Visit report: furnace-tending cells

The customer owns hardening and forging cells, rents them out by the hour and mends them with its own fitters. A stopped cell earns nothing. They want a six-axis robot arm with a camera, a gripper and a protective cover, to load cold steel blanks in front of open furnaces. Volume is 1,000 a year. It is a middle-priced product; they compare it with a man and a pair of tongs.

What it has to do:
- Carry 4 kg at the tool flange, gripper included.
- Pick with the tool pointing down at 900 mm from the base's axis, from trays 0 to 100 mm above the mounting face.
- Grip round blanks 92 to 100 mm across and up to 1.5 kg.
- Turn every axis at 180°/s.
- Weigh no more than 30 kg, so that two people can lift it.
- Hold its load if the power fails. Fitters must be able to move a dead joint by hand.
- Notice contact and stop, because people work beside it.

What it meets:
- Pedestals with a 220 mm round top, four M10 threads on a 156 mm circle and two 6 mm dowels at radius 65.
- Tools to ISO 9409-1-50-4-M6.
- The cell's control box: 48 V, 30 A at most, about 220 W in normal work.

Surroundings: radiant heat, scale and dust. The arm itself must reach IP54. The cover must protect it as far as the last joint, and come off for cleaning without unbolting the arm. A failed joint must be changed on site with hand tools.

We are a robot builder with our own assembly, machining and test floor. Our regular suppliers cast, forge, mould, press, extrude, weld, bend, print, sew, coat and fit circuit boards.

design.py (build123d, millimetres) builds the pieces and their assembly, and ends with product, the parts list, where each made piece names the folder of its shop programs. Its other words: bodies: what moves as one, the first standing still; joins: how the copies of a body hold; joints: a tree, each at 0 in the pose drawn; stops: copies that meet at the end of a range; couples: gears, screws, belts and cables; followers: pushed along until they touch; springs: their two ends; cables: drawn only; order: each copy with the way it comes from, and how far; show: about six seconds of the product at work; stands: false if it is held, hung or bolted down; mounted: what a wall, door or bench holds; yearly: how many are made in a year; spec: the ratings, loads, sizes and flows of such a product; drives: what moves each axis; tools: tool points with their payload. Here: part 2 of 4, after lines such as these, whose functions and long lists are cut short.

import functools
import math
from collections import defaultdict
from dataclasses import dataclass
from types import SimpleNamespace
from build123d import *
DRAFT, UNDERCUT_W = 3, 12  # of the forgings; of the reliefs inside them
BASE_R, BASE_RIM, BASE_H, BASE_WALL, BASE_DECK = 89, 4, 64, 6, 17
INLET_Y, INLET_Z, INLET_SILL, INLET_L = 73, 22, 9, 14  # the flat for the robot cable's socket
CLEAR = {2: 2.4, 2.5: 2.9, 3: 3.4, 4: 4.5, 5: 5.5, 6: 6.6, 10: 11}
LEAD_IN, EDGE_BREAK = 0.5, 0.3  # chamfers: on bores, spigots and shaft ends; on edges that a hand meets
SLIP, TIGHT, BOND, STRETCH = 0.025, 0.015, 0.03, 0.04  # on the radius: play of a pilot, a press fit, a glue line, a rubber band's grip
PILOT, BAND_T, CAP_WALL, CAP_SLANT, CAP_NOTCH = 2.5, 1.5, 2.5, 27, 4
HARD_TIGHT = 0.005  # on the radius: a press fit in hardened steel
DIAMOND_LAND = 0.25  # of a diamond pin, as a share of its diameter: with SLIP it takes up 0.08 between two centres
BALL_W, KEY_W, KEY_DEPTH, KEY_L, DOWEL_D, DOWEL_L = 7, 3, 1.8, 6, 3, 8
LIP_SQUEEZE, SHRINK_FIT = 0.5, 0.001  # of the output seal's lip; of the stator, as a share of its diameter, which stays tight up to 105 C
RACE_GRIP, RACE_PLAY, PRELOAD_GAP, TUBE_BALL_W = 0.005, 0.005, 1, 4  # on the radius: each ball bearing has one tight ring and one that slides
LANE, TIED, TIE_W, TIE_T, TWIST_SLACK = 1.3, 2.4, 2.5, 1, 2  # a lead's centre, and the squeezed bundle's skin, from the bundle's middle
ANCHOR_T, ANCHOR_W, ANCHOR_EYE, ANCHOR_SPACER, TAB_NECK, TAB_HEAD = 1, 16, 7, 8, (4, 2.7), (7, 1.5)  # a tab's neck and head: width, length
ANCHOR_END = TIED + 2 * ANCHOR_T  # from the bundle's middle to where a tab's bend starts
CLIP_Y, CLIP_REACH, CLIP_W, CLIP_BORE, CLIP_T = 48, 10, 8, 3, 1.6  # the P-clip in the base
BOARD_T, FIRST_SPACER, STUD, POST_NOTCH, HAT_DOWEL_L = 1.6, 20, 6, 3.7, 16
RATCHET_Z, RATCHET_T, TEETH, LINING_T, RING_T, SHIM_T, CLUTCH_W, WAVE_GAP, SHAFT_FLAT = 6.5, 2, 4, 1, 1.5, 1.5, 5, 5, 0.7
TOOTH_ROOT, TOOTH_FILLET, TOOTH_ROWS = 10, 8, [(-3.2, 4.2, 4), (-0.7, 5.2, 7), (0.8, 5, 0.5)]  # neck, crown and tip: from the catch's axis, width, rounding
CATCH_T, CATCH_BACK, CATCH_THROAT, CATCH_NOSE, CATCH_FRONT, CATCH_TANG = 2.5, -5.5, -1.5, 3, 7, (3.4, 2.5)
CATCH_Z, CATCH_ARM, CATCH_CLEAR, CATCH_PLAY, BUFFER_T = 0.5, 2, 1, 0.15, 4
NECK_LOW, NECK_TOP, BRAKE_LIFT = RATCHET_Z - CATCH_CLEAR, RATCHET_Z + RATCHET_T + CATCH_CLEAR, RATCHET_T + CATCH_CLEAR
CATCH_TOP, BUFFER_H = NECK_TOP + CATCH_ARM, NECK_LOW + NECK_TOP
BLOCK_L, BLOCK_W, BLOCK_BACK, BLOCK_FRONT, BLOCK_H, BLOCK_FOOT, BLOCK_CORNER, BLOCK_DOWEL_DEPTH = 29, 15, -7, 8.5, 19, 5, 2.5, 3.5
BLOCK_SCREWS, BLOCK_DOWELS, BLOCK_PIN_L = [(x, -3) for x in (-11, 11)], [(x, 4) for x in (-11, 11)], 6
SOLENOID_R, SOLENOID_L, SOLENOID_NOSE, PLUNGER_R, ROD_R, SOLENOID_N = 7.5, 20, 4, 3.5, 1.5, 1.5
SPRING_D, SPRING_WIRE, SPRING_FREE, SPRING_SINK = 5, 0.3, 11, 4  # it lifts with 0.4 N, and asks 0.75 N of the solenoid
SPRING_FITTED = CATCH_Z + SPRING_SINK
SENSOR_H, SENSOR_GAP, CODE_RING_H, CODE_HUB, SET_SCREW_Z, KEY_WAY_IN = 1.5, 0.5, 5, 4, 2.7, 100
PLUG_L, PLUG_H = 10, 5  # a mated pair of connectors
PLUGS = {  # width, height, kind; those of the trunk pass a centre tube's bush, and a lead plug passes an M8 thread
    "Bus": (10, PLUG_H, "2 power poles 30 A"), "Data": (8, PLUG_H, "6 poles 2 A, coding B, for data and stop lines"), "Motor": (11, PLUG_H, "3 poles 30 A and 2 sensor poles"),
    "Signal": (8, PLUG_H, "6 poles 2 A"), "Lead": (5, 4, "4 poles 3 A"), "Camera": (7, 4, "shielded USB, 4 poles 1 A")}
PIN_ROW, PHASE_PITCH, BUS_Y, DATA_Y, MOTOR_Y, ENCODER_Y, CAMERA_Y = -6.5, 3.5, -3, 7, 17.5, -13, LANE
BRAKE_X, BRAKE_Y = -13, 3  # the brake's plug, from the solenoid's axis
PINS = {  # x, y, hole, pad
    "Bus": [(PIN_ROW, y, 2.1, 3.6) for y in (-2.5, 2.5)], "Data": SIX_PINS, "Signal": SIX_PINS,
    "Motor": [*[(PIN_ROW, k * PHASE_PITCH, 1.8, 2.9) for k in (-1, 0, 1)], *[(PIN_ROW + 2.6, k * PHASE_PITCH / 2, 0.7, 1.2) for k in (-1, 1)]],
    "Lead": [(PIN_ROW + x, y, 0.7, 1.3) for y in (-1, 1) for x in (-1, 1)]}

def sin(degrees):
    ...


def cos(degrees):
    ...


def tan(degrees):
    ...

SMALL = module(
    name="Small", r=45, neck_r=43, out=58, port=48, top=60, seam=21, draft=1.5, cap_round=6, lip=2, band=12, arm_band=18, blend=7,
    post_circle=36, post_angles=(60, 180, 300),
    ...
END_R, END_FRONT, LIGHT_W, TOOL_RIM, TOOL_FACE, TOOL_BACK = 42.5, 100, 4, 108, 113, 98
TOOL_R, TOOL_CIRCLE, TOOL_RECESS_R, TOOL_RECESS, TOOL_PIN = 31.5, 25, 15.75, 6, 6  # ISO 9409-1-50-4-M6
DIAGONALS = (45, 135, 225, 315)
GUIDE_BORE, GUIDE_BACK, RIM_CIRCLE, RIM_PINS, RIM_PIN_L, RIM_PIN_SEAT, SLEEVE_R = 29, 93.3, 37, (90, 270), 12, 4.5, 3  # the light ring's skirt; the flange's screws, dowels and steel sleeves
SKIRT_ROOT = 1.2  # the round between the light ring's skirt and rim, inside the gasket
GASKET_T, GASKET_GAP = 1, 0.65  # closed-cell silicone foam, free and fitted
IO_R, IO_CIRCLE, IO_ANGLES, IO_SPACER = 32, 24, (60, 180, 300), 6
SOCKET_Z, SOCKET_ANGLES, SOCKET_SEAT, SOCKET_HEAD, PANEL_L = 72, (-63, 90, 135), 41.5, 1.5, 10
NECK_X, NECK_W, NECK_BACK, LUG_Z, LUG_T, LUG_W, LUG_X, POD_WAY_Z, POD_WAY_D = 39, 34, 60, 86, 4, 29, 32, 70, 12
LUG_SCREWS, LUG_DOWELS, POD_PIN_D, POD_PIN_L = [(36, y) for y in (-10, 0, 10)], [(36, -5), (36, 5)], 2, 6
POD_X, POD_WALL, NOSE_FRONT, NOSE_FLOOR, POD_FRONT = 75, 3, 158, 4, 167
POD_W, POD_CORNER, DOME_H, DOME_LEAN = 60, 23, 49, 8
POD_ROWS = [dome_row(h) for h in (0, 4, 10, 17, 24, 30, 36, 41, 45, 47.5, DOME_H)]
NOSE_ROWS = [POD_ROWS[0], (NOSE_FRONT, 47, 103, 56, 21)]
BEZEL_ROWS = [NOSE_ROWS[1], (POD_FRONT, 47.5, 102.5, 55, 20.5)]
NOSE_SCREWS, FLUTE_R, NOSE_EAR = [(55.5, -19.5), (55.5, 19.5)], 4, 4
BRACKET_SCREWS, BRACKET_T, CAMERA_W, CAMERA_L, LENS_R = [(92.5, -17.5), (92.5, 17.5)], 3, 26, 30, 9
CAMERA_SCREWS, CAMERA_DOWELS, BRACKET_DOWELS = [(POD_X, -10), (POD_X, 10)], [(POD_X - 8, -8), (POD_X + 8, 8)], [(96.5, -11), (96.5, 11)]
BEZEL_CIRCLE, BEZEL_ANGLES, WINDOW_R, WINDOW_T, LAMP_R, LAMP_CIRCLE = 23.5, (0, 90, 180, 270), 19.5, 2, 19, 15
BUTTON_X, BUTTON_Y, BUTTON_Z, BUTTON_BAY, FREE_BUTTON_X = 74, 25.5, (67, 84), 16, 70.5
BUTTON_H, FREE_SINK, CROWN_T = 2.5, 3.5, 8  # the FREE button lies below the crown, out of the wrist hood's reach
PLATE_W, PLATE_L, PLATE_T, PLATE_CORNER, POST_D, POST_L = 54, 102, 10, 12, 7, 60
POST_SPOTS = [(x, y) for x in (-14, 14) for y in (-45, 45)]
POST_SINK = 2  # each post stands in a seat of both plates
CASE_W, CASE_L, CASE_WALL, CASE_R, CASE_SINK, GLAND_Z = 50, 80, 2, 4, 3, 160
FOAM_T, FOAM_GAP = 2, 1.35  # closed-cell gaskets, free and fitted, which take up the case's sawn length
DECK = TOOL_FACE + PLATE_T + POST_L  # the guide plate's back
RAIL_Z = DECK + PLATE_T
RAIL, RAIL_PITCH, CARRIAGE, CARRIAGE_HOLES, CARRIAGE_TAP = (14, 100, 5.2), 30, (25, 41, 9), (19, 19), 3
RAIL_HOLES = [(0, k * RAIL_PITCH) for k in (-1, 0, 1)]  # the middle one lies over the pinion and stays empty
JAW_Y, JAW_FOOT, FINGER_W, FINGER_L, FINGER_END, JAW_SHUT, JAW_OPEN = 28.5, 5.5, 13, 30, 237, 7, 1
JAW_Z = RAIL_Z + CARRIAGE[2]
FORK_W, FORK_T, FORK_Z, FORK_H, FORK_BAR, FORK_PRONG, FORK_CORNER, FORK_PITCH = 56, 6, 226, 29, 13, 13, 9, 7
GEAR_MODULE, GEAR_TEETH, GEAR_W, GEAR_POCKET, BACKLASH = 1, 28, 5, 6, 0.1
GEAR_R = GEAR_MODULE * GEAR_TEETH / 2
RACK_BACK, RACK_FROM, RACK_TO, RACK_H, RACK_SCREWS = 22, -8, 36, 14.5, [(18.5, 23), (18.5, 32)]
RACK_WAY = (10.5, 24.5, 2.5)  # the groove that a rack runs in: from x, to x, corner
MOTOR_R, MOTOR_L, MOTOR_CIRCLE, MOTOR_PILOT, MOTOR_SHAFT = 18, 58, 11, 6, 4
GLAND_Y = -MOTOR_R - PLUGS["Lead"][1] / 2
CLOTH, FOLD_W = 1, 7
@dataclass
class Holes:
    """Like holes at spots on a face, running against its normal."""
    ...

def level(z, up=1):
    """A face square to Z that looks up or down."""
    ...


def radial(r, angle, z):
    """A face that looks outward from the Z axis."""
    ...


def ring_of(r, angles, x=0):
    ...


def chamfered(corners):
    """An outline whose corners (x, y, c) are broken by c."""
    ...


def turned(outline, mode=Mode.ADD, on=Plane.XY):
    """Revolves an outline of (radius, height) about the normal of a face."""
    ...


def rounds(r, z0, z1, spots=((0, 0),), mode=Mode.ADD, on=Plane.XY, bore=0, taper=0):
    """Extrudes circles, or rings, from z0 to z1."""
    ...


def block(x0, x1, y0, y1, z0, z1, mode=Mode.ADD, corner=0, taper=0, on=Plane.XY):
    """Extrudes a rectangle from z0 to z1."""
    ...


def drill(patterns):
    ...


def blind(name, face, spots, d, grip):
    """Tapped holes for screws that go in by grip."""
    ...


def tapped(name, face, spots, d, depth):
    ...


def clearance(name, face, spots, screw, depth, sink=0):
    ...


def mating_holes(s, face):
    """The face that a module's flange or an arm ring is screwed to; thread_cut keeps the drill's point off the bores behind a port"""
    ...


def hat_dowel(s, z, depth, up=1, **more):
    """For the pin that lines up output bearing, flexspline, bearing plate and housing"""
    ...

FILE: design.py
def cross_threads(s):
    return Holes("threads", level(s.hat), ring_of(s.hat_circle, s.long_angles), s.long, s.long_grip + 3)


def make_cross_outer(s):
    inside, front = s.cross_mid + 0.05, s.race + 1
    with BuildPart() as ring:
        turned([(s.cross_mid + 3, front), (s.cross_r, front), (s.cross_r, s.hat, LEAD_IN), (inside, s.hat), (inside, front + 3), (s.cross_mid + 3, front + 3)])
        drill([cross_threads(s), hat_dowel(s, s.hat, DOWEL_L / 2)])
    return ring.part


def make_lip_seal(s):
    r = s.cross_mid
    with BuildPart() as seal:
        turned([(r + 0.8, 0), (r + 3, 0), (r + 3, 3), (r + 2.2, 3), (r + 2.2, 0.8), (r + 1.3, 0.8), (r + 0.6, 2.8), (r - LIP_SQUEEZE, 2.6), (r - LIP_SQUEEZE, 2.1)])
    return seal.part


def make_stator(s):
    with BuildPart() as stator:
        rounds(s.stator_r, s.stack, s.stack + s.stack_h, bore=s.gap_r + 0.5)
        with BuildSketch(level(s.stack - s.winding)):
            with PolarLocations((s.gap_r + s.stator_r) / 2, 18):  # coils
                SlotOverall(s.stator_r - s.gap_r - 3.5, s.gap_r / 3)
        extrude(amount=s.stack_h + 2 * s.winding)
    return stator.part


def make_rotor(s):
    with BuildPart() as rotor:
        with BuildSketch(level(s.stack)):
            Circle(s.gap_r)
            Circle(s.tail_r + BOND, mode=Mode.SUBTRACT)
            with PolarLocations(s.gap_r, 16):  # gaps between the magnets
                Rectangle(4, 1, mode=Mode.SUBTRACT)
        extrude(amount=s.stack_h)
    return rotor.part


# ================================================================ brake, in heights above the housing's floor
# The ratchet slips on the motor shaft between two linings, so that the catch has to stop only the ratchet itself: 0.37 J from full speed.
# Each clutch is shimmed against a torque gauge: the large to 2.1 N m, the small to 0.31, within 4%. The spring's long travel takes up the linings' wear.
def friction_disc_plan(s):
    with BuildSketch() as plan:
        Circle(s.tail_r + CLUTCH_W)
        Circle(s.tail_r + 0.15, mode=Mode.SUBTRACT)
    return plan.sketch


def make_clutch_washer(s, thickness):
    with BuildPart() as disc:
        extrude(friction_disc_plan(s), thickness)
    return disc.part


def preload_ring_plan(s):
    """Keyed to the shaft's flat."""
    with BuildSketch() as plan:
        add(friction_disc_plan(s))
        with Locations((s.tail_r - SHAFT_FLAT + 0.1, 0)):
            Rectangle(2, s.tail_r, align=(Align.MIN, Align.CENTER))
    return plan.sketch


def make_preload_ring(s):
    with BuildPart() as ring:
        extrude(preload_ring_plan(s), RING_T)
    return ring.part


def make_wave_spring(r, gap, sizes):
    width, t, waves, *_ = sizes
    rise, steps = gap + 0.2 - t, 6  # drawn 0.2 over its gap, not at its free height
    with BuildPart() as wave:
        for k in range(steps + 1):
            with BuildSketch(Plane.XZ.rotated((0, 0, 360 * k / steps / waves))):
                with Locations((r, rise * sin(180 * k / steps) ** 2)):
                    Rectangle(width, t, align=(Align.MAX, Align.MIN))
        loft()
    with BuildPart() as spring:
        with PolarLocations(0, waves):
            add(wave.part)
    return spring.part


def make_crest_spring(r, gap, sizes):
    """Flat wire wound crest to crest; drawn 0.2 over its gap, not at its free height"""
    width, t, waves, turns, *_ = sizes
    pitch, steps = (gap + 0.2) / turns, round(8 * waves)
    with BuildPart() as spring:
        for k in range(turns * steps + 1):
            turn = k / steps
            low, high = (max(0, min(turns, turn + side)) * pitch for side in (-0.5, 0.5))
            with BuildSketch(Plane.XZ.rotated((0, 0, 360 * turn))):
                with Locations((r, low + (high - low - t - BOND) * sin(180 * waves * turn) ** 2)):
                    Rectangle(width, t, align=(Align.MAX, Align.MIN))
        loft()
    return spring.part


def wave_springs(s):
    """Outer radius, gap and sizes: of the brake's spring, and of the one that preloads the shaft's bearings beyond the wave generator's thrust."""
    return {"wave spring": (s.tail_r + CLUTCH_W - 0.25, WAVE_GAP, s.clutch_wave), "bearing spring": (s.ball_r - 0.25, PRELOAD_GAP, s.ball_wave)}


def ratchet_plan(s):
    """Its teeth taper from wide roots, so that they spring evenly under the blow, and strike with a crowned flank."""
    ring = s.tail_r + CLUTCH_W
    flank = [(ring - 2, TOOTH_ROOT / 2), *[(s.catch_r + at, width / 2) for at, width, _ in TOOTH_ROWS]]
    with BuildSketch() as plan:
        Circle(ring)
        with PolarLocations(0, TEETH, 180 / TEETH + s.brake_turn):
            Polygon(*[(x, -y) for x, y in flank], *flank[::-1], align=None)
        for r, rounding in [(ring, TOOTH_FILLET), *[(math.hypot(*corner), row[2]) for corner, row in zip(flank[1:], TOOTH_ROWS)]]:
            fillet([v for v in plan.vertices() if abs(math.hypot(v.X, v.Y) - r) < 0.001], rounding)
        Circle(s.tail_r + 0.15, mode=Mode.SUBTRACT)
    return plan.sketch


def make_ratchet(s):
    with BuildPart() as ratchet:
        extrude(ratchet_plan(s), RATCHET_T)
    return ratchet.part


def catch_plan():
    """The teeth pass through its throat until the spring, which stands round its tang, lifts its nose into their path."""
    (tang, drop), arm = CATCH_TANG, CATCH_Z + CATCH_ARM
    with BuildSketch() as plan:
        Polygon((CATCH_BACK, CATCH_Z), (-tang / 2, CATCH_Z), (-tang / 2, CATCH_Z - drop), (tang / 2, CATCH_Z - drop), (tang / 2, CATCH_Z), (CATCH_FRONT, CATCH_Z), (CATCH_FRONT, arm), (CATCH_NOSE, arm),
                (CATCH_NOSE, NECK_LOW), (CATCH_THROAT, NECK_LOW), (CATCH_THROAT, NECK_TOP), (CATCH_FRONT, NECK_TOP), (CATCH_FRONT, CATCH_TOP), (CATCH_BACK, CATCH_TOP), align=None)
        fillet(plan.vertices().filter_by_position(Axis.Y, arm, CATCH_TOP) + plan.vertices().group_by(Axis.Y)[0], 0.5)
    return plan.sketch


def make_catch_plate():
    with BuildPart() as catch:
        extrude(catch_plan(), CATCH_T)
    return catch.part


BLOCK_POCKET = (-CATCH_T / 2 - CATCH_PLAY - BUFFER_T, CATCH_T / 2 + CATCH_PLAY + BUFFER_T, CATCH_BACK - CATCH_PLAY, CATCH_FRONT + CATCH_PLAY)


def buffer_body():
    with BuildPart() as pad:
        block(*BLOCK_POCKET[2:], -BUFFER_H / 2, BUFFER_H / 2, 0, BUFFER_T, taper=1)
        fillet(pad.edges().group_by(Axis.Z)[-1].filter_by(Axis.Y), BLOCK_CORNER)
        block(CATCH_THROAT, BLOCK_FRONT, NECK_LOW - BUFFER_H / 2, NECK_TOP - BUFFER_H / 2, 0, BUFFER_T, Mode.SUBTRACT, taper=-1)
    return pad.part


def make_catch_buffer():
    """One lies on each side of the catch plate, with a relief for the spring. It softens the blow on the ratchet's tooth."""
    half = SPRING_D / 2 + 0.3
    with BuildPart() as pad:
        add(buffer_body())
        for side in (-1, 1):
            block(-half, half, *sorted((side * (BUFFER_H / 2 - CATCH_Z - BRAKE_LIFT - 0.1), side * BUFFER_H)), 0, half - CATCH_T / 2, Mode.SUBTRACT, taper=1)
    return pad.part


BLOCK_HOLES = [clearance("screw holes", level(0, -1), [(x, -y) for x, y in BLOCK_SCREWS], 3, BLOCK_FOOT),
               Holes("dowel holes", level(0, -1), [(x, -y) for x, y in BLOCK_DOWELS], DOWEL_D, BLOCK_DOWEL_DEPTH, ream=True)]  # blind, so that the dowels are shut in
SOLENOID_THREAD = tapped("solenoid thread", level(BLOCK_H), [(0, 0)], 8, BLOCK_H - BUFFER_H)


def make_catch_block():
    """Holds the catch plate between its buffers, and carries the solenoid."""
    with BuildPart() as guide:
        block(-BLOCK_L / 2, BLOCK_L / 2, BLOCK_BACK, BLOCK_FRONT, 0, BLOCK_FOOT)
        block(-BLOCK_W / 2, BLOCK_W / 2, BLOCK_BACK, BLOCK_FRONT, 0, BLOCK_H)
        block(*BLOCK_POCKET, 0, BUFFER_H, Mode.SUBTRACT, BLOCK_CORNER)
        block(-BLOCK_L / 2, BLOCK_L / 2, CATCH_THROAT, BLOCK_FRONT, NECK_LOW, NECK_TOP, Mode.SUBTRACT)
        drill([*BLOCK_HOLES, SOLENOID_THREAD])
    return guide.part


def make_brake_spring():
    with BuildPart() as spring:
        rounds(SPRING_D / 2, 0, SPRING_FITTED, bore=SPRING_D / 2 - SPRING_WIRE)
    return spring.part


SOLENOID_TIP, SOLENOID_POLE, SOLENOID_TOP = BLOCK_H - SOLENOID_NOSE, BLOCK_H + 6, BLOCK_H + SOLENOID_L


def make_solenoid():
    nose = SOLENOID_THREAD.d / 2
    with BuildPart() as can:
        turned([(ROD_R + 0.05, SOLENOID_TIP), (nose, SOLENOID_TIP, LEAD_IN), (nose, BLOCK_H), (SOLENOID_R, BLOCK_H), (SOLENOID_R, SOLENOID_TOP, LEAD_IN),
                (PLUNGER_R + 0.05, SOLENOID_TOP), (PLUNGER_R + 0.05, SOLENOID_POLE), (ROD_R + 0.05, SOLENOID_POLE)])
        for side in (-1, 1):  # spanner flats
            block(-SOLENOID_R, SOLENOID_R, *sorted((side * 7, side * SOLENOID_R)), SOLENOID_TOP - 4, SOLENOID_TOP, Mode.SUBTRACT)
    return can.part


def make_plunger():
    """Drawn pulled in; a finger on its head frees the joint without power."""
    collar, core = SOLENOID_TIP - BRAKE_LIFT, SOLENOID_POLE + 0.2
    with BuildPart() as plunger:
        turned([(0, CATCH_TOP), (ROD_R + 1, CATCH_TOP), (ROD_R + 1, collar), (ROD_R, collar), (ROD_R, core), (PLUNGER_R, core), (PLUNGER_R, SOLENOID_TOP),
                (PLUNGER_R + 1, SOLENOID_TOP), (PLUNGER_R + 1, SOLENOID_TOP + 1.5, 0.4), (0, SOLENOID_TOP + 1.5)])
    return plunger.part


def make_circlip(s):
    r = s.tail_r - s.clip_depth
    with BuildPart() as clip:
        with BuildSketch():
            Circle(r + 2.5)
            with Locations((r + 1.6, 0)):
                RectangleRounded(4.4, 9, 1.5)
            Circle(r, mode=Mode.SUBTRACT)
            Rectangle(s.r, 1.5, align=(Align.MIN, Align.CENTER), mode=Mode.SUBTRACT)
            with Locations((r + 1.8, -2.6), (r + 1.8, 2.6)):
                Circle(0.9, mode=Mode.SUBTRACT)
        extrude(amount=s.clip_t)
    return clip.part


# ================================================================ encoders, boards and plugs
def set_screw_thread(bore):
    return Holes("set screw thread", radial(bore + CODE_HUB, 0, SET_SCREW_Z), [(0, 0)], 3, CODE_HUB + 0.3)


def make_code_ring(s, bore):
    """A magnetic ring on its hub; the track lies on z = 0."""
    with BuildPart() as ring:
        turned([(bore, 0, 0.3), (s.tail_r + 8, 0), (s.tail_r + 8, 1), (bore + CODE_HUB, 1), (bore + CODE_HUB, CODE_RING_H), (bore, CODE_RING_H, 0.3)])
        drill([set_screw_thread(bore)])
    return ring.part


def board_plan(s, r, hole):
    """Round, with bays for the solenoid and the cap's posts, and a notched flat where the leads drop to the port."""
    with BuildSketch() as plan:
        Circle(r)
        Circle(hole + 1, mode=Mode.SUBTRACT)
        with Locations((s.way_x - 6, 0)):
            RectangleRounded(30, 46, 2, align=(Align.MIN, Align.CENTER), mode=Mode.SUBTRACT)
        with Locations((s.trunk_x, 0)):
            Circle(6, mode=Mode.SUBTRACT)
        with PolarLocations(s.catch_r + 20, 1, s.brake_turn - 90):
            SlotCenterToCenter(40, 2 * SOLENOID_R + 2, mode=Mode.SUBTRACT)
        with PolarLocations(s.post_circle + 10, len(s.post_angles), s.post_angles[0]):
            SlotCenterToCenter(20, 2 * POST_NOTCH, mode=Mode.SUBTRACT)
        with Locations(*ring_of(s.post_circle, s.spacer_angles)):
            Circle(1.6, mode=Mode.SUBTRACT)
    return plan.sketch


def make_read_head(s):
    """The encoders' carrier: a sensor toward each ring, and a Wiegand sensor that counts the output's turns without power."""
    with BuildPart() as head:
        extrude(board_plan(s, s.reader_r, s.tail_r), BOARD_T)
        block(-5, 5, s.tail_r + 3, s.tail_r + 9, -SENSOR_H, BOARD_T + SENSOR_H)
        block(-s.tail_r - 14, -s.tail_r - 9, -7.5, 7.5, BOARD_T, BOARD_T + 5)
        block(s.way_x - 14, s.way_x - 8, ENCODER_Y - 4, ENCODER_Y + 4, BOARD_T, BOARD_T + 3)
    return head.part


def anchor(eyes, x0, x1, tabs):
    """A steel anchor: its screw holes, the ends of its arm, and for each tab the bundle's place, the side that the arm comes from and the way that it is bent."""
    return SimpleNamespace(eyes=eyes, x0=x0, x1=x1, tabs=tabs)


def joint_anchor(s):
    return anchor(ring_of(s.post_circle, (s.spacer_angles[0], s.spacer_angles[-1])), ANCHOR_END, s.trunk_x - ANCHOR_END, [(0, 1, 1), (s.trunk_x, -1, -1)])


END_ANCHOR = anchor([(-IO_CIRCLE, 0)], -IO_CIRCLE - ANCHOR_EYE / 2, -ANCHOR_END, [(0, -1, -1)])


def anchor_plan(a):
    with BuildSketch() as plan:
        with Locations(((a.x0 + a.x1) / 2, 0)):
            RectangleRounded(a.x1 - a.x0, ANCHOR_W, 1)
        if len(a.eyes) > 1:
            with Locations((a.eyes[0][0], 0)):
                SlotCenterToCenter(2 * a.eyes[0][1], ANCHOR_EYE, rotation=90)
        with Locations(*a.eyes):
            Circle(1.6, mode=Mode.SUBTRACT)
    return plan.sketch


def make_anchor(a):
    with BuildPart() as steel:
        extrude(anchor_plan(a), ANCHOR_T)
        for x, side, up in a.tabs:
            root, z = x + side * ANCHOR_END, ANCHOR_T * (0.5 + 1.5 * up)
            with BuildSketch(Plane.YZ.offset(root)):
                Rectangle(TAB_NECK[0], ANCHOR_T, align=(Align.CENTER, Align.MIN))
            revolve(axis=Axis((root, 0, z), (0, side * up, 0)), revolution_arc=90)
            for width, length in (TAB_NECK, TAB_HEAD):
                block(*sorted((x + side * TIED, x + side * (TIED + ANCHOR_T))), -width / 2, width / 2, z, z + up * length)
                z += up * length
    return steel.part


def make_cable_tie():
    """Drawn tight round the taped bundle and the anchor's tab, which lies toward +X."""
    half = TAB_NECK[0] / 2
    loop = [(-TIED, -TIED, 0.8), (TIED, -TIED), (TIED + ANCHOR_T, -half), (TIED + ANCHOR_T, half), (TIED, TIED), (-TIED, TIED, 0.8)]
    with BuildPart() as tie:
        block(-TIED - TIE_T, TIED + ANCHOR_T + TIE_T, -TIED - TIE_T, TIED + TIE_T, -TIE_W / 2, TIE_W / 2, corner=2)
        block(-2, 2, TIED, TIED + 4, -2, 2, corner=0.5)  # head
        with BuildSketch():
            Polygon(*chamfered(loop), align=None)
        extrude(amount=TIE_W, both=True, mode=Mode.SUBTRACT)
    return tie.part


CLIP_TOP = BASE_H - BASE_DECK - FIRST_SPACER - INLET_Z  # the P-clip's seat, from the bundle's middle


def make_cable_clip():
    with BuildPart() as clip:
        block(0, CLIP_REACH + CLIP_W / 2, -CLIP_W / 2, CLIP_W / 2, CLIP_TOP - CLIP_T, CLIP_TOP)
        rounds(CLIP_TOP - 0.2, -CLIP_W / 2, CLIP_W / 2, on=Plane.XZ, bore=CLIP_BORE)
        drill([clearance("screw hole", level(CLIP_TOP), [(CLIP_REACH, 0)], 3, CLIP_T)])
    return clip.part


def make_drive_board(s):
    with BuildPart() as board:
        extrude(board_plan(s, s.board_r, s.tube_r), BOARD_T)
        pin_holes(drive_sockets(s))
    return board.part


def pin_holes(sockets):
    with BuildSketch() as holes:
        for kind, place in sockets.values():
            for x, y, hole, _ in PINS[kind]:
                with Locations(place * Pos(x, y)):
                    Circle(hole / 2)
    extrude(holes.sketch, BOARD_T, mode=Mode.SUBTRACT)


def drive_sockets(s):
    """Kind and place of each connector on a drive board; its leads leave toward its own +X."""
    inlet, x = -s.tube_r - 5, s.way_x - 10
    return {"tube": ("Bus", Pos(inlet, BUS_Y)), "tube data": ("Data", Pos(inlet, DATA_Y)), "port": ("Bus", Pos(s.trunk_x - 10, BUS_Y)), "port data": ("Data", Pos(s.trunk_x - 10, DATA_Y)),
            "motor": ("Motor", Pos(x, MOTOR_Y)), "encoder": ("Signal", Pos(x, ENCODER_Y)), "brake": ("Lead", Rot(0, 0, s.brake_turn) * Pos(BRAKE_X, BRAKE_Y - s.catch_r))}


def key_span(kind):
    """The data plug carries the 48 V stop lines; its key lies on the other side, so that it enters no signal socket."""
    w = PLUGS[kind][0] / 2
    return (-w, 2 - w) if kind == "Data" else (w - 2, w)


def make_socket(kind):
    w, h = PLUGS[kind][0] / 2, PLUGS[kind][1]
    with BuildPart() as socket:
        block(-PLUG_L, -3, -w, w, 0, h)
        block(-PLUG_L + 2, -3, 0.8 - w, w - 0.8, 0.8, h - 0.8, Mode.SUBTRACT)
        block(-PLUG_L, -3, *key_span(kind), 0, 2)
    return socket.part


def make_plug(kind):
    w, h = PLUGS[kind][0] / 2, PLUGS[kind][1]
    with BuildPart() as plug:
        block(-PLUG_L + 2, -3, 0.8 - w, w - 0.8, 0.8, h - 0.8)
        block(-PLUG_L, -3, *key_span(kind), 0, 2, Mode.SUBTRACT)
        block(-3, 0, -w, w, 0.3, h)
    return plug.part


# ================================================================ standard parts
def shank(d, length, top=0):
    return [(0, -length), (d / 2, -length, 0.12 * d), (d / 2, top)]


def hexagon(across, z0, z1, mode=Mode.ADD):
    with BuildSketch(level(z0)) as plan:
        RegularPolygon(across / 2, 6, major_radius=False)
    extrude(plan.sketch, z1 - z0, mode=mode)


def make_cap_screw(d, length):
    head, key = {2: (3.8, 1.5), 3: (5.5, 2.5), 4: (7, 3), 5: (8.5, 4), 6: (10, 5)}[d]
    with BuildPart() as screw:  # ISO 4762
        turned([*shank(d, length), (head / 2, 0), (head / 2, d, d / 10), (0, d)])
        hexagon(key, 0.45 * d, d, Mode.SUBTRACT)
    return screw.part


def make_joint_screw(s):
    """Its captive, hardened washer spreads the preload on the aluminium flange"""
    across, high = {3: (5.5, 2), 5: (8, 3.5)}[s.screw]
    with BuildPart() as screw:  # ISO 10644: a hexagon screw with a washer of the small series
        turned([*shank(s.screw, s.shank_l), (s.washer_d / 2, 0), (s.washer_d / 2, s.washer_t), (0, s.washer_t)])
        hexagon(across, s.washer_t, s.washer_t + high)
    return screw.part


def make_sunk_screw(d, length):
    with BuildPart() as screw:  # ISO 10642
        turned([*shank(d, length, -0.62 * d), (1.12 * d, 0), (0, 0)])
        hexagon(d / 2 + 0.5, -0.44 * d, 0, Mode.SUBTRACT)
    return screw.part


def make_set_screw():
    with BuildPart() as screw:  # ISO 4026 M3
        turned([*shank(3, CODE_HUB), (0, 0)])
        hexagon(1.5, -2, 0, Mode.SUBTRACT)
    return screw.part


def make_button_screw(length):
    with BuildPart() as screw:  # ISO 7380 M3
        turned([*shank(3, length), (2.85, 0), (2.85, 0.25), (2.6, 0.66), (1.9, 1.3), (1.3, 1.65), (0, 1.65)])
        hexagon(2, 0.6, 1.65, Mode.SUBTRACT)
    return screw.part


def make_washer(thickness):
    with BuildPart() as washer:
        rounds(3.5, 0, thickness, bore=1.6)
    return washer.part


def make_dowel(d, length):
    with BuildPart() as dowel:  # ISO 2338
        turned([(0, 0), (d / 2, 0, d / 10), (d / 2, length, d / 10), (0, length)])
    return dowel.part


def pin_shank(d, length):
    """The long pin stands in a hardened bearing ring; all others stand in aluminium."""
    return d + 2 * (HARD_TIGHT if length == HAT_DOWEL_L else TIGHT)

def make_diamond_pin(d, length, seat):
    """Its round shank is pressed in as far as seat. Its head is relieved along X, toward the other centre, and locates only by two lands across that line."""
    land, shank = DIAMOND_LAND * d / 2, pin_shank(d, length) / 2
    with BuildPart() as pin:
        turned([(0, 0), (shank, 0, d / 10), (shank, seat), (d / 2 - SLIP, seat), (d / 2 - SLIP, length, d / 10), (0, length)])
        with BuildSketch(level(seat)):
            with PolarLocations(0, 2):
                Polygon((land, d / 2), (d / 3, 0), (land, -d / 2), (d, -d / 2), (d, d / 2), align=None)
        extrude(amount=length - seat, mode=Mode.SUBTRACT)
    return pin.part


def spacer_thread(length):
    return Holes("thread", level(length), [(0, 0)], 3, min(7, length - 1))


def make_spacer(length):
    with BuildPart() as spacer:
        turned([*shank(3, STUD), (0, 0)])
        hexagon(5.5, 0, length)
        drill([spacer_thread(length)])
    return spacer.part


def make_panel_part(thread, length, head, high, mouth=0, key=0):
    """A socket or push button that screws into a wall: its head stands on z = 0."""
    with BuildPart() as part:
        turned([*shank(thread, length), (head / 2, 0), (head / 2, high, 0.6), (0, high)])
        if mouth:
            rounds(mouth / 2, high - 4, high, mode=Mode.SUBTRACT)
            rounds(mouth / 14, high - 4, high - 1, ring_of(mouth / 4, (0, 100, 180, 260)))
        if key:
            rounds(key / 2 + 0.4, high - 0.5, high, mode=Mode.SUBTRACT, bore=key / 2)
    return part.part


# ================================================================ end module
END_BACK = level(SMALL.out, -1)
END_OUTLINE = [(SMALL.pilot_r, SMALL.out, LEAD_IN), (END_R, SMALL.out, LEAD_IN), (END_R, END_FRONT, 0.3), (SMALL.pilot_r, END_FRONT, LEAD_IN)]
END_THREADS = [blind("tool flange threads", level(END_FRONT), ring_of(RIM_CIRCLE, DIAGONALS), 3, 8), blind("pod threads", level(LUG_Z), LUG_SCREWS, 3, 6)]
END_DOWELS = Holes("dowel holes", level(END_FRONT), ring_of(RIM_CIRCLE, RIM_PINS), DOWEL_D, RIM_PIN_SEAT + 0.5, ream=True)
LUG_SEATS = Holes("holes for the pod's dowels", level(LUG_Z), LUG_DOWELS, POD_PIN_D, POD_PIN_L / 2 + 0.5, ream=True)
SOCKET_HOLES = [[Holes("socket seat", radial(END_R, a, SOCKET_Z), [(0, 0)], 14, END_R - SOCKET_SEAT, flat=True), tapped("socket thread", radial(SOCKET_SEAT, a, SOCKET_Z), [(0, 0)], 8, 9)] for a in SOCKET_ANGLES]
END_WAY = Holes("cable way", radial(NECK_X, 0, POD_WAY_Z), [(0, 0)], POD_WAY_D, 8, through=True)


def make_end_body():
    with BuildPart() as body:
        turned(END_OUTLINE)
        block(NECK_X, END_R, -END_R, END_R, NECK_BACK, END_FRONT, Mode.SUBTRACT)
        block(0, END_R, -LUG_W / 2 - 0.1, LUG_W / 2 + 0.1, LUG_Z, END_FRONT, Mode.SUBTRACT)
        drill([*mating_holes(SMALL, END_BACK), *END_THREADS, END_DOWELS, LUG_SEATS, *sum(SOCKET_HOLES, []), END_WAY])
    return body.part


LIGHT_BACK, LIGHT_FRONT = END_FRONT + GASKET_GAP, END_FRONT + LIGHT_W - GASKET_GAP
GUIDE_T = LIGHT_FRONT - LIGHT_BACK
LED_CIRCLE = GUIDE_BORE + GUIDE_T / 2
# The lamps shine into the skirt's end, and a polished 45 degree facet turns their light out to the frosted rim
LIGHT_FACET = [(GUIDE_BORE + 0.1 + GUIDE_T, LIGHT_FRONT), (GUIDE_BORE + 0.1, LIGHT_BACK)]
LIGHT_OUTLINE = [(GUIDE_BORE + 0.2, GUIDE_BACK), (GUIDE_BORE + GUIDE_T, GUIDE_BACK), (GUIDE_BORE + 0.1 + GUIDE_T, LIGHT_BACK), (END_R - 0.1, LIGHT_BACK), (END_R, LIGHT_FRONT), *LIGHT_FACET]


def make_light_ring():
    with BuildPart() as ring:
        turned(LIGHT_OUTLINE)
        fillet(ring.edges().filter_by_position(Axis.Z, LIGHT_BACK - 0.01, LIGHT_BACK + 0.01).sort_by(SortBy.RADIUS)[1], SKIRT_ROOT)
        for r, angles in ((SLEEVE_R, DIAGONALS), (DOWEL_D / 2, RIM_PINS)):
            rounds(r + 0.2, LIGHT_FRONT, LIGHT_BACK, ring_of(RIM_CIRCLE, angles), Mode.SUBTRACT, taper=-1)
    return ring.part


def ring_gasket_plan():
    with BuildSketch() as plan:
        Circle(END_R - 0.2)
        Circle(SMALL.pilot_r, mode=Mode.SUBTRACT)
        for r, angles in ((SLEEVE_R, DIAGONALS), (DOWEL_D / 2, RIM_PINS)):
            with Locations(*ring_of(RIM_CIRCLE, angles)):
                Circle(r, mode=Mode.SUBTRACT)
    return plan.sketch


def make_ring_gasket():
    with BuildPart() as gasket:
        extrude(ring_gasket_plan(), GASKET_T)
    return gasket.part


def make_flange_sleeve():
    """Carries the screws' clamping and the tool's load past the light ring."""
    with BuildPart() as sleeve:
        rounds(SLEEVE_R, 0, LIGHT_W, bore=1.6)
    return sleeve.part


TOOL_OUTLINE = [(0, TOOL_BACK), (GUIDE_BORE, TOOL_BACK, LEAD_IN), (GUIDE_BORE, END_FRONT + LIGHT_W), (END_R, END_FRONT + LIGHT_W), (END_R, TOOL_RIM, 1.5), (TOOL_R, TOOL_RIM), (TOOL_R, TOOL_FACE, LEAD_IN),
                (TOOL_RECESS_R, TOOL_FACE, LEAD_IN), (TOOL_RECESS_R, TOOL_FACE - TOOL_RECESS), (0, TOOL_FACE - TOOL_RECESS)]
TOOL_HOLES = [blind("tool threads", level(TOOL_FACE), ring_of(TOOL_CIRCLE, DIAGONALS), 6, 8), Holes("tool dowel hole", level(TOOL_FACE), [(0, TOOL_CIRCLE)], TOOL_PIN, 6.5, ream=True),
              clearance("rim screw holes", level(TOOL_RIM), ring_of(RIM_CIRCLE, DIAGONALS), 3, TOOL_RIM - END_FRONT - LIGHT_W, sink=6.72),
              Holes("rim dowel holes", level(TOOL_RIM), END_DOWELS.spots, DOWEL_D, TOOL_RIM - END_FRONT - LIGHT_W, ream=True, through=True)]
IO_THREADS = blind("board threads", level(TOOL_BACK, -1), ring_of(IO_CIRCLE, IO_ANGLES), 3, STUD)


def make_tool_flange():
    with BuildPart() as flange:
        turned(TOOL_OUTLINE)
        drill([*TOOL_HOLES, IO_THREADS])
    return flange.part


IO_SOCKETS = {"bus": ("Bus", Pos(-9, BUS_Y)), "data": ("Data", Pos(-9, DATA_Y)), "pod": ("Signal", Pos(20, 0)),
              "tool 1": ("Lead", Pos(3, 18)), "tool 2": ("Lead", Pos(6, -12) * Rot(0, 0, 180)), "tool 3": ("Lead", Pos(-7, -18) * Rot(0, 0, 180))}


def io_board_plan():
    with BuildSketch() as plan:
        Circle(IO_R)
        with Locations(*ring_of(IO_CIRCLE, IO_ANGLES)):
            Circle(1.6, mode=Mode.SUBTRACT)
    return plan.sketch


def make_io_board():
    with BuildPart() as board:
        extrude(io_board_plan(), BOARD_T)
        pin_holes(IO_SOCKETS)
    return board.part


def make_socket_cap():
    with BuildPart() as cap:
        hexagon(11, 0, 2.5)
        rounds(3, -3, 0, bore=2.2)
    return cap.part


def make_tool_plug():
    """An angled M8 plug; its lead leaves toward +X."""
    with BuildPart() as plug:
        rounds(3, -3, 0, bore=2.2)
        turned([(0, 0), (5, 0), (5, 9, 1), (0, 9)])
        rounds(3.5, 0, 14, on=radial(0, 0, 4.5))
    return plug.part


# ================================================================ camera pod
def pod_loft(rows, wall=0, mode=Mode.ADD):
    sections = []
    for z, x0, x1, width, corner in rows:
        with BuildSketch(level(z)) as section:
            with Locations(((x0 + x1) / 2, 0)):
                RectangleRounded(x1 - x0 - 2 * wall, width - 2 * wall, corner - wall)
        sections.append(section.sketch)
    loft(sections, mode=mode)


def corner_slots(spots, r, z):
    """From each spot out to the pod's nearest corner."""
    with BuildSketch(level(z)) as plan:
        for x, y in spots:
            with Locations(Pos(x, y) * Rot(0, 0, math.copysign(135 if x < POD_X else 45, y)) * Pos(10, 0)):
                SlotCenterToCenter(20, 2 * r)
    return plan.sketch


def pod_room(stock=0):
    """The dome's inside, with bosses for the nose and the camera bracket and a pad behind the buttons"""
    back, rim, less = POD_ROWS[-1][0], END_FRONT + stock, stock * tan(DRAFT)
    with BuildPart() as room:
        pod_loft([(z + 4 * ((END_FRONT - z) / (END_FRONT - back)) ** 4, *rest) for z, *rest in POD_ROWS], POD_WALL)
        split(bisect_by=level(back + CROWN_T), keep=Keep.TOP)
        if stock:
            extrude(room.faces().sort_by(Axis.Z)[-1], stock)
        extrude(corner_slots(NOSE_SCREWS + BRACKET_SCREWS, 4 - less, rim), back - rim, taper=-DRAFT, mode=Mode.SUBTRACT)
        with BuildSketch(level(rim)):
            with Locations(*[(x + 5, y) for x, y in BRACKET_DOWELS]):
                SlotCenterToCenter(10, 2 * (4 - less))
        extrude(amount=back - rim, taper=-DRAFT, mode=Mode.SUBTRACT)
        block(NOSE_SCREWS[0][0], BRACKET_SCREWS[0][0] + 4, BUTTON_Y - 2.5 + less, END_R, rim, back, Mode.SUBTRACT, taper=-DRAFT)
    return room.part


BUTTON_FACE = Plane((BUTTON_X, BUTTON_Y, 0), x_dir=(0, 0, 1), z_dir=(0, 1, 0))
POD_THREADS = [blind("nose and bracket threads", level(END_FRONT), NOSE_SCREWS + BRACKET_SCREWS, 3, 6), clearance("lug holes", level(LUG_Z + LUG_T), LUG_SCREWS, 3, LUG_T)]
POD_DOWELS = [Holes("holes for the bracket's dowels", level(END_FRONT), BRACKET_DOWELS, POD_PIN_D, LUG_SEATS.depth, ream=True),
              Holes("lug dowel holes", level(LUG_Z + LUG_T), LUG_DOWELS, POD_PIN_D, LUG_T, ream=True, through=True)]
BUTTON_THREADS = tapped("button threads", BUTTON_FACE, [(z, 0) for z in BUTTON_Z], 10, 9)
FREE_BAY = Holes("bay of the FREE button", level(POD_ROWS[-1][0], -1), [(FREE_BUTTON_X, 0)], BUTTON_BAY, FREE_SINK, flat=True)
FREE_THREAD = tapped("thread of the FREE button", FREE_BAY.face.offset(-FREE_SINK), FREE_BAY.spots, 10, CROWN_T - FREE_SINK)
POD_WAY = Holes("cable way", Plane((NECK_X, 0, POD_WAY_Z), x_dir=(0, 0, 1), z_dir=(-1, 0, 0)), [(0, 0)], POD_WAY_D, 13, through=True)


def make_camera_housing():
    with BuildPart() as housing:
        block(LUG_X, POD_X - 15, -NECK_W / 2, NECK_W / 2, END_FRONT, NECK_BACK, taper=1.5)
        block(0, NECK_X, -NECK_W, NECK_W, NECK_BACK, END_FRONT, Mode.SUBTRACT)
        block(LUG_X, NECK_X, -LUG_W / 2, LUG_W / 2, LUG_Z, LUG_Z + LUG_T)
        pod_loft(POD_ROWS)
        add(pod_room(), mode=Mode.SUBTRACT)
        with BuildSketch(BUTTON_FACE):
            with Locations((sum(BUTTON_Z) / 2, 0)):
                SlotCenterToCenter(BUTTON_Z[1] - BUTTON_Z[0], BUTTON_BAY)
        extrude(amount=POD_W / 2 - BUTTON_Y, mode=Mode.SUBTRACT)
        drill([*POD_THREADS, *POD_DOWELS, BUTTON_THREADS, FREE_BAY, FREE_THREAD, POD_WAY])
    return housing.part


def make_cable_bush():
    with BuildPart() as bush:
        turned([(POD_WAY_D / 2 - 0.8, 0, 0.3), (POD_WAY_D / 2 - BOND, 0), (POD_WAY_D / 2 - BOND, -11), (POD_WAY_D / 2 - 0.8, -11, 0.3)])
    return bush.part


def flutes(r, z, draft=2):
    """The two grooves along the nose's inner corners, through which a driver reaches its screws."""
    extrude(corner_slots(NOSE_SCREWS, r, z), POD_FRONT - z + 1, taper=-draft, mode=Mode.SUBTRACT)


def nose_row(z):
    """The nose's section at any level."""
    (z0, *a), (z1, *b) = NOSE_ROWS
    return (z, *[p + (q - p) * (z - z0) / (z1 - z0) for p, q in zip(a, b)])


def nose_body():
    with BuildPart() as nose:
        pod_loft(NOSE_ROWS)
        flutes(FLUTE_R, END_FRONT + NOSE_EAR)
    return nose.part


def nose_room():
    with BuildPart() as room:
        pod_loft([NOSE_ROWS[0], nose_row(NOSE_FRONT - NOSE_FLOOR)], POD_WALL)
        flutes(FLUTE_R + POD_WALL, END_FRONT - 2, DRAFT)
        creases = room.edges(Select.NEW).filter_by_position(Axis.Z, END_FRONT + 1, NOSE_FRONT - NOSE_FLOOR - 1)
        fillet(creases + room.faces().sort_by(Axis.Z)[-1].edges(), POD_WALL / 2)
    return room.part


BEZEL_SCREWS, LAMP_SCREWS = ring_of(BEZEL_CIRCLE, BEZEL_ANGLES, POD_X), ring_of(LAMP_CIRCLE, (90, 270), POD_X)
NOSE_HOLES = [Holes("lens hole", level(NOSE_FRONT), [(POD_X, 0)], 2 * LENS_R + 2, NOSE_FLOOR, through=True), tapped("bezel threads", level(NOSE_FRONT), BEZEL_SCREWS + LAMP_SCREWS, 2, NOSE_FLOOR + POD_WALL / 2),
              Holes("way for the lamp's lead", level(NOSE_FRONT), [(POD_X + LAMP_CIRCLE + 1, 0)], 7, NOSE_FLOOR, through=True)]
NOSE_EARS = clearance("ear holes", level(END_FRONT, -1), NOSE_SCREWS, 3, NOSE_EAR)


def make_camera_nose():
    with BuildPart() as nose:
        add(nose_body())
        add(nose_room(), mode=Mode.SUBTRACT)
        drill([*NOSE_HOLES, NOSE_EARS])
    return nose.part


BEZEL_SEAT, BEZEL_CEILING, BEZEL_WALL = POD_FRONT - 2.5, POD_FRONT - 3.2, 2  # under the screws' heads; the inside of the front; the side wall


def bezel_room():
    with BuildPart() as room:
        pod_loft([BEZEL_ROWS[0], (BEZEL_CEILING, *BEZEL_ROWS[1][1:])], BEZEL_WALL)
        flutes(FLUTE_R + BEZEL_WALL, END_FRONT + NOSE_EAR)
        rounds(3.2, NOSE_FRONT, POD_FRONT, BEZEL_SCREWS, Mode.SUBTRACT, taper=-1.5)
        fillet(room.faces().sort_by(Axis.Z)[-1].edges(), BEZEL_WALL / 2)
    return room.part


def make_light_bezel():
    with BuildPart() as bezel:
        pod_loft(BEZEL_ROWS)
        fillet(bezel.edges().group_by(Axis.Z)[-1], 1)
        flutes(FLUTE_R, END_FRONT + NOSE_EAR)
        add(bezel_room(), mode=Mode.SUBTRACT)
        rounds(WINDOW_R + 0.1, POD_FRONT - WINDOW_T, POD_FRONT, [(POD_X, 0)], Mode.SUBTRACT, taper=-1)
        rounds(WINDOW_R - 1.5, BEZEL_CEILING, POD_FRONT, [(POD_X, 0)], Mode.SUBTRACT, taper=-1)
        rounds(2.1, BEZEL_SEAT, POD_FRONT, BEZEL_SCREWS, Mode.SUBTRACT, taper=-1)
        rounds(CLEAR[2] / 2, NOSE_FRONT, POD_FRONT, BEZEL_SCREWS, Mode.SUBTRACT, taper=-0.6)
    return bezel.part


def bezel_gasket_plan():
    _, x0, x1, width, corner = NOSE_ROWS[1]
    with BuildSketch() as plan:
        with Locations((POD_X, 0)):
            RectangleRounded(x1 - x0, width, corner)
            Circle(LAMP_R + 0.5, mode=Mode.SUBTRACT)
        with Locations(*NOSE_SCREWS):
            Circle(FLUTE_R + 2, mode=Mode.SUBTRACT)
        with Locations(*BEZEL_SCREWS):
            Circle(CLEAR[2] / 2, mode=Mode.SUBTRACT)
    return plan.sketch


def make_bezel_gasket():
    with BuildPart() as gasket:
        extrude(bezel_gasket_plan(), GASKET_T)
    return gasket.part


def window_plan():
    with BuildSketch() as plan:
        Circle(WINDOW_R)
    return plan.sketch


def make_window():
    with BuildPart() as window:
        extrude(window_plan(), WINDOW_T)
    return window.part


def light_board_plan():
    with BuildSketch() as plan:
        Circle(LAMP_R)
        Circle(LENS_R + 1, mode=Mode.SUBTRACT)
        with Locations(*[(x - POD_X, y) for x, y in LAMP_SCREWS]):
            Circle(1.1, mode=Mode.SUBTRACT)
    return plan.sketch


def make_light_board():
    with BuildPart() as board:
        extrude(light_board_plan(), BOARD_T)
    return board.part


def camera_bracket_plan():
    (x, y), half = BRACKET_SCREWS[1], CAMERA_W / 2 + 1
    with BuildSketch() as plan:
        with Locations((POD_X, 0)):
            RectangleRounded(2 * half - 4, 2 * half, 3)
        for side in (-1, 1):
            with Locations(Pos(x, side * y) * Rot(0, 0, side * 45) * Pos(-6, 0)):
                SlotCenterToCenter(12, 8)
        with Locations(*[(x - 6, y) for x, y in BRACKET_DOWELS]):
            SlotCenterToCenter(12, 7)
        with Locations((POD_X, 0)):
            Circle(5, mode=Mode.SUBTRACT)
        with Locations(*BRACKET_SCREWS, *CAMERA_SCREWS):
            Circle(CLEAR[3] / 2, mode=Mode.SUBTRACT)
    return plan.sketch


BRACKET_HOLES = Holes("dowel holes", level(BRACKET_T), BRACKET_DOWELS + CAMERA_DOWELS, POD_PIN_D, BRACKET_T, ream=True, through=True)


def make_camera_bracket():
    with BuildPart() as bracket:
        extrude(camera_bracket_plan(), BRACKET_T)
        drill([BRACKET_HOLES])
    return bracket.part


CAMERA_THREADS = Holes("threads", level(END_FRONT + BRACKET_T, -1), CAMERA_SCREWS, 3, 6)


def make_camera():
    back, half = END_FRONT + BRACKET_T, CAMERA_W / 2
    with BuildPart() as camera:
        block(POD_X - half, POD_X + half, -half, half, back, back + CAMERA_L, corner=3)
        rounds(LENS_R, back + CAMERA_L, NOSE_FRONT + 4, [(POD_X, 0)])
        rounds(LENS_R - 2, NOSE_FRONT + 3, NOSE_FRONT + 4, [(POD_X, 0)], Mode.SUBTRACT)
        rounds(POD_PIN_D / 2, back, back + LUG_SEATS.depth, CAMERA_DOWELS, Mode.SUBTRACT)
        drill([CAMERA_THREADS])
    return camera.part


# ================================================================ gripper
PLATE_OUTLINE = chamfered([(x * PLATE_W / 2, y * PLATE_L / 2, PLATE_CORNER) for x, y in ((1, 1), (-1, 1), (-1, -1), (1, -1))])
CASE_Z = TOOL_FACE + PLATE_T - CASE_SINK
ADAPTER_SEAT = TOOL_FACE + 4  # under the heads of the M6 screws
ADAPTER_BACK_HOLES = [clearance("post screw holes", level(TOOL_FACE, -1), POST_SPOTS, 4, PLATE_T, sink=8.96), Holes("dowel hole", level(TOOL_FACE, -1), [(0, -TOOL_CIRCLE)], TOOL_PIN, 4.5, ream=True),
                      clearance("tool screw holes", level(TOOL_FACE, -1), ring_of(TOOL_CIRCLE, DIAGONALS), 6, PLATE_T)]
ADAPTER_BORES = Holes("counterbores", level(CASE_Z), ring_of(TOOL_CIRCLE, DIAGONALS), 11, CASE_Z - ADAPTER_SEAT, flat=True)
POST_SEATS = [Holes("post seats", face, POST_SPOTS, POST_D + 0.1, POST_SINK, flat=True) for face in (level(TOOL_FACE + PLATE_T), level(DECK, -1))]


def gripper_plate(z):
    with BuildSketch(level(z)) as plan:
        Polygon(*PLATE_OUTLINE, align=None)
    extrude(plan.sketch, PLATE_T)


def make_adapter_plate():
    with BuildPart() as plate:  # mates with ISO 9409-1-50-4-M6
        gripper_plate(TOOL_FACE)
        turned([(0, TOOL_FACE - PILOT), (TOOL_RECESS_R - SLIP, TOOL_FACE - PILOT, LEAD_IN), (TOOL_RECESS_R - SLIP, TOOL_FACE), (0, TOOL_FACE)])
        block(-CASE_W / 2 - 0.2, CASE_W / 2 + 0.2, -CASE_L / 2 - 0.2, CASE_L / 2 + 0.2, CASE_Z, DECK, Mode.SUBTRACT, corner=CASE_R)
        drill([*ADAPTER_BACK_HOLES, ADAPTER_BORES, POST_SEATS[0]])
    return plate.part


GEAR_FLOOR = RAIL_Z - GEAR_POCKET
RACK_WAYS = [(RACK_WAY[0], RACK_WAY[1], RACK_FROM - JAW_SHUT, RACK_TO + JAW_OPEN), (-RACK_WAY[1], -RACK_WAY[0], -RACK_TO - JAW_OPEN, JAW_SHUT - RACK_FROM)]  # their ends stop the jaws
MOTOR_SCREWS = ring_of(MOTOR_CIRCLE, (90, 270))
GUIDE_PLATE_HOLES = [clearance("post screw holes", level(RAIL_Z), POST_SPOTS, 4, PLATE_T, sink=8.96), tapped("rail threads", level(RAIL_Z), RAIL_HOLES[::2], 3, PLATE_T),
                     Holes("motor pilot", level(GEAR_FLOOR), [(0, 0)], 2 * MOTOR_PILOT, GEAR_FLOOR - DECK, ream=True, through=True), clearance("motor screw holes", level(GEAR_FLOOR), MOTOR_SCREWS, 3, GEAR_FLOOR - DECK, sink=6.72)]


def make_guide_plate():
    with BuildPart() as plate:
        gripper_plate(DECK)
        rounds(GEAR_R + 2, GEAR_FLOOR, RAIL_Z, mode=Mode.SUBTRACT)
        for way in RACK_WAYS:
            block(*way, GEAR_FLOOR, RAIL_Z, Mode.SUBTRACT, corner=RACK_WAY[2])
        drill([*GUIDE_PLATE_HOLES, POST_SEATS[1]])
    return plate.part


POST_END = POST_L + 2 * POST_SINK
POST_OUTLINE = [(0, 0), (POST_D / 2, 0, 0.3), (POST_D / 2, POST_END, 0.3), (0, POST_END)]
POST_THREADS = [blind("thread", face, [(0, 0)], 4, 8) for face in (level(0, -1), level(POST_END))]


def make_post():
    with BuildPart() as post:
        turned(POST_OUTLINE)
        drill(POST_THREADS)
    return post.part


GLAND_HOLE = Holes("grommet hole", radial(CASE_W / 2, 180, GLAND_Z), [(0, GLAND_Y)], 8, CASE_WALL, through=True)


def case_plan():
    with BuildSketch() as plan:
        RectangleRounded(CASE_W, CASE_L, CASE_R)
        RectangleRounded(CASE_W - 2 * CASE_WALL, CASE_L - 2 * CASE_WALL, CASE_R - CASE_WALL, mode=Mode.SUBTRACT)
    return plan.sketch


def make_gripper_case():
    with BuildPart() as case:
        extrude(level(CASE_Z + FOAM_GAP) * case_plan(), DECK - CASE_Z - 2 * FOAM_GAP)
        drill([GLAND_HOLE])
    return case.part


def make_case_gasket():
    with BuildPart() as gasket:
        extrude(case_plan(), FOAM_T)
    return gasket.part


def make_grommet():
    with BuildPart() as grommet:
        turned([(2, 1.2), (5, 1.2, 0.5), (5, 0), (4, 0), (4, -CASE_WALL), (4.8, -CASE_WALL), (3.8, -CASE_WALL - 1.2), (2, -CASE_WALL - 1.2)])
    return grommet.part


MOTOR_THREADS = Holes("threads", level(DECK), MOTOR_SCREWS, 3, 6)
PINION_Z, PINION_KEY, PINION_KEYWAY = GEAR_FLOOR + 0.5, 3, 1.4
MOTOR_SOCKET = Plane((-PLUG_L / 2, -MOTOR_R, GLAND_Z), x_dir=(-1, 0, 0), z_dir=(0, -1, 0)).location


def make_gripper_motor():
    socket = make_socket("Lead")
    with BuildPart() as motor:
        turned([(0, DECK - MOTOR_L), (MOTOR_R, DECK - MOTOR_L, 1), (MOTOR_R, DECK), (MOTOR_PILOT - SLIP, DECK), (MOTOR_PILOT - SLIP, DECK + 3, LEAD_IN), (MOTOR_SHAFT + 0.05, DECK + 3), (MOTOR_SHAFT + 0.05, DECK - 10), (0, DECK - 10)])
        block(-PLUG_L / 2, PLUG_L / 2, -MOTOR_R, 2 - MOTOR_R, GLAND_Z - 4, GLAND_Z + 4)
        add(MOTOR_SOCKET * socket)
        drill([MOTOR_THREADS])
    return motor.part


def make_gripper_shaft():
    end = PINION_Z + GEAR_W
    with BuildPart() as shaft:
        turned([(0, DECK - 9.9), (MOTOR_SHAFT, DECK - 9.9), (MOTOR_SHAFT, end, 0.3), (0, end)])
        block(0, MOTOR_SHAFT + PINION_KEYWAY - 0.2, -PINION_KEY / 2, PINION_KEY / 2, PINION_Z, end - 0.5)
    return shaft.part


def make_pinion():
    base, root, tip = GEAR_R * cos(20), GEAR_R - 1.25 * GEAR_MODULE, GEAR_R + GEAR_MODULE

    def flank(r):
        pressure = math.acos(base / r)
        half = (math.pi * GEAR_MODULE / 2 - BACKLASH) / (2 * GEAR_R) + tan(20) - math.radians(20) - math.tan(pressure) + pressure
        return r * math.cos(half), r * math.sin(half)

    side = [flank(r) for r in (base, GEAR_R, tip)]
    other = [(x, -y) for x, y in side]
    with BuildSketch() as tooth:
        with BuildLine():
            ThreePointArc(*side)
            ThreePointArc(*other)
            Line(side[-1], other[-1])
            Polyline(side[0], (root - 0.5, side[0][1]), (root - 0.5, other[0][1]), other[0])
        make_face()
    with BuildPart() as pinion:
        with BuildSketch():
            Circle(root)
            with PolarLocations(0, GEAR_TEETH):
                add(tooth.sketch)
            Circle(MOTOR_SHAFT + BOND, mode=Mode.SUBTRACT)
            Rectangle(MOTOR_SHAFT + PINION_KEYWAY, PINION_KEY + 2 * SLIP, align=(Align.MIN, Align.CENTER), mode=Mode.SUBTRACT)
        extrude(amount=GEAR_W)
    return pinion.part


RACK_GAPS = [k * math.pi * GEAR_MODULE for k in range(-2, 6)]
RACK_THREADS = blind("jaw threads", level(JAW_Z), RACK_SCREWS, 3, 5)


def make_rack():
    def half_gap(x):
        return math.pi * GEAR_MODULE / 4 + (GEAR_R - x) * tan(20)

    tip, root = GEAR_R - GEAR_MODULE, GEAR_R + 1.25 * GEAR_MODULE
    with BuildPart() as rack:
        block(tip, RACK_BACK, RACK_FROM, RACK_TO, JAW_Z - RACK_H, JAW_Z)
        with BuildSketch(level(JAW_Z - RACK_H)):
            with Locations(*[(0, y) for y in RACK_GAPS]):
                Polygon((tip, -half_gap(tip)), (root, -half_gap(root)), (root, half_gap(root)), (tip, half_gap(tip)), align=None)
        extrude(amount=RACK_H, mode=Mode.SUBTRACT)
        drill([RACK_THREADS])
    return rack.part


JAW_IN, JAW_OUT = JAW_Y - CARRIAGE[1] / 2, JAW_Y + CARRIAGE[1] / 2
CARRIAGE_SCREWS = [(x * CARRIAGE_HOLES[0] / 2, JAW_Y + y * CARRIAGE_HOLES[1] / 2) for x in (-1, 1) for y in (-1, 1)]
CARRIAGE_THREADS = Holes("threads", level(JAW_Z), CARRIAGE_SCREWS, 3, CARRIAGE_TAP)
FORK_FACE = Plane((0, JAW_OUT, FORK_Z), x_dir=(-1, 0, 0), z_dir=(0, 1, 0))
FORK_SCREWS = [(-FORK_PITCH / 2, 5), (FORK_PITCH / 2, 5)]
JAW_HOLES = clearance("foot holes", level(JAW_Z, -1), [(x, -y) for x, y in CARRIAGE_SCREWS + RACK_SCREWS], 3, JAW_FOOT)
FORK_THREADS = blind("fork threads", FORK_FACE, FORK_SCREWS, 3, 6)


def make_rail():
    w, length, h = RAIL
    with BuildPart() as rail:
        block(-w / 2, w / 2, -length / 2, length / 2, RAIL_Z, RAIL_Z + h)
        for x in (-w / 2, w / 2):  # ball tracks
            block(x - 0.8, x + 0.8, -length / 2, length / 2, RAIL_Z + 2.5, RAIL_Z + 4, Mode.SUBTRACT)
        drill([clearance("screw holes", level(RAIL_Z + h), RAIL_HOLES, 3, h), Holes("counterbores", level(RAIL_Z + h), RAIL_HOLES, 6, h - 2, flat=True)])
    return rail.part


def make_carriage():
    w, _, h = RAIL
    with BuildPart() as carriage:
        block(-CARRIAGE[0] / 2, CARRIAGE[0] / 2, JAW_IN, JAW_OUT, RAIL_Z + 1.5, JAW_Z)
        block(-w / 2 - 0.05, w / 2 + 0.05, JAW_IN, JAW_OUT, RAIL_Z, RAIL_Z + h + 0.05, Mode.SUBTRACT)
        for x in (-w / 2, w / 2):
            block(x - 0.75, x + 0.75, JAW_IN, JAW_OUT, RAIL_Z + 2.55, RAIL_Z + 3.95)
        drill([CARRIAGE_THREADS])
    return carriage.part


def make_jaw():
    with BuildPart() as jaw:
        block(-CARRIAGE[0] / 2, RACK_BACK, JAW_IN, JAW_OUT, JAW_Z, JAW_Z + JAW_FOOT)
        block(-FINGER_W / 2, FINGER_W / 2, JAW_OUT - FINGER_L, JAW_OUT, JAW_Z, FINGER_END)
        drill([JAW_HOLES, FORK_THREADS])
    return jaw.part


FORK_HOLES = clearance("screw holes", level(FORK_T), FORK_SCREWS, 3, FORK_T)


def fork_plan():
    half, gap = FORK_W / 2, FORK_W / 2 - FORK_PRONG
    side = [(half, 0, FORK_CORNER), (half, FORK_H, 1), (gap, FORK_H, 1), (gap, FORK_BAR, 1.5)]
    with BuildSketch() as plan:
        Polygon(*chamfered(side + [(-x, y, c) for x, y, c in side[::-1]]), align=None)
    return plan.sketch


def make_fork():
    with BuildPart() as fork:
        extrude(fork_plan(), FORK_T)
        drill([FORK_HOLES])
    return fork.part


# ================================================================ cover
ALONG_X = Plane((0, 0, 0), x_dir=(0, 0, 1), z_dir=(1, 0, 0)).location


def slack(folds, at, angle, r):
    """How far the folds lift the cloth at one spot."""
    lift = 0
    for at0, angle0, at1, angle1, height in folds:
        line, here = complex(at1 - at0, math.radians(angle1 - angle0) * r), complex(at - at0, math.radians(angle - angle0) * r)
        along = min(max((here / line).real, 0), 1)
        lift += height * (0.4 + 0.6 * sin(180 * along)) * math.exp(-(abs(here - line * along) / FOLD_W) ** 2)
    return lift * min(1, abs(sin(angle)) / sin(30)) ** 2  # the cloth lies flat at the seams


def on_cloth(rows, folds, at, angle, lift=0):
    """A point on the outside of a tube of cloth, or lift above it."""
    a, b = next(((a, b) for a, b in zip(rows, rows[1:]) if at <= b[0]), rows[-2:])
    _, x0, x1, half, full = [p + (q - p) * (at - a[0]) / (b[0] - a[0]) for p, q in zip(a, b)]
    r = (abs(2 * cos(angle) / (x1 - x0)) ** full + abs(sin(angle) / half) ** full) ** (-1 / full)
    r += slack(folds, at, angle, half) + lift
    return Vector((x0 + x1) / 2 + r * cos(angle), r * sin(angle), at)
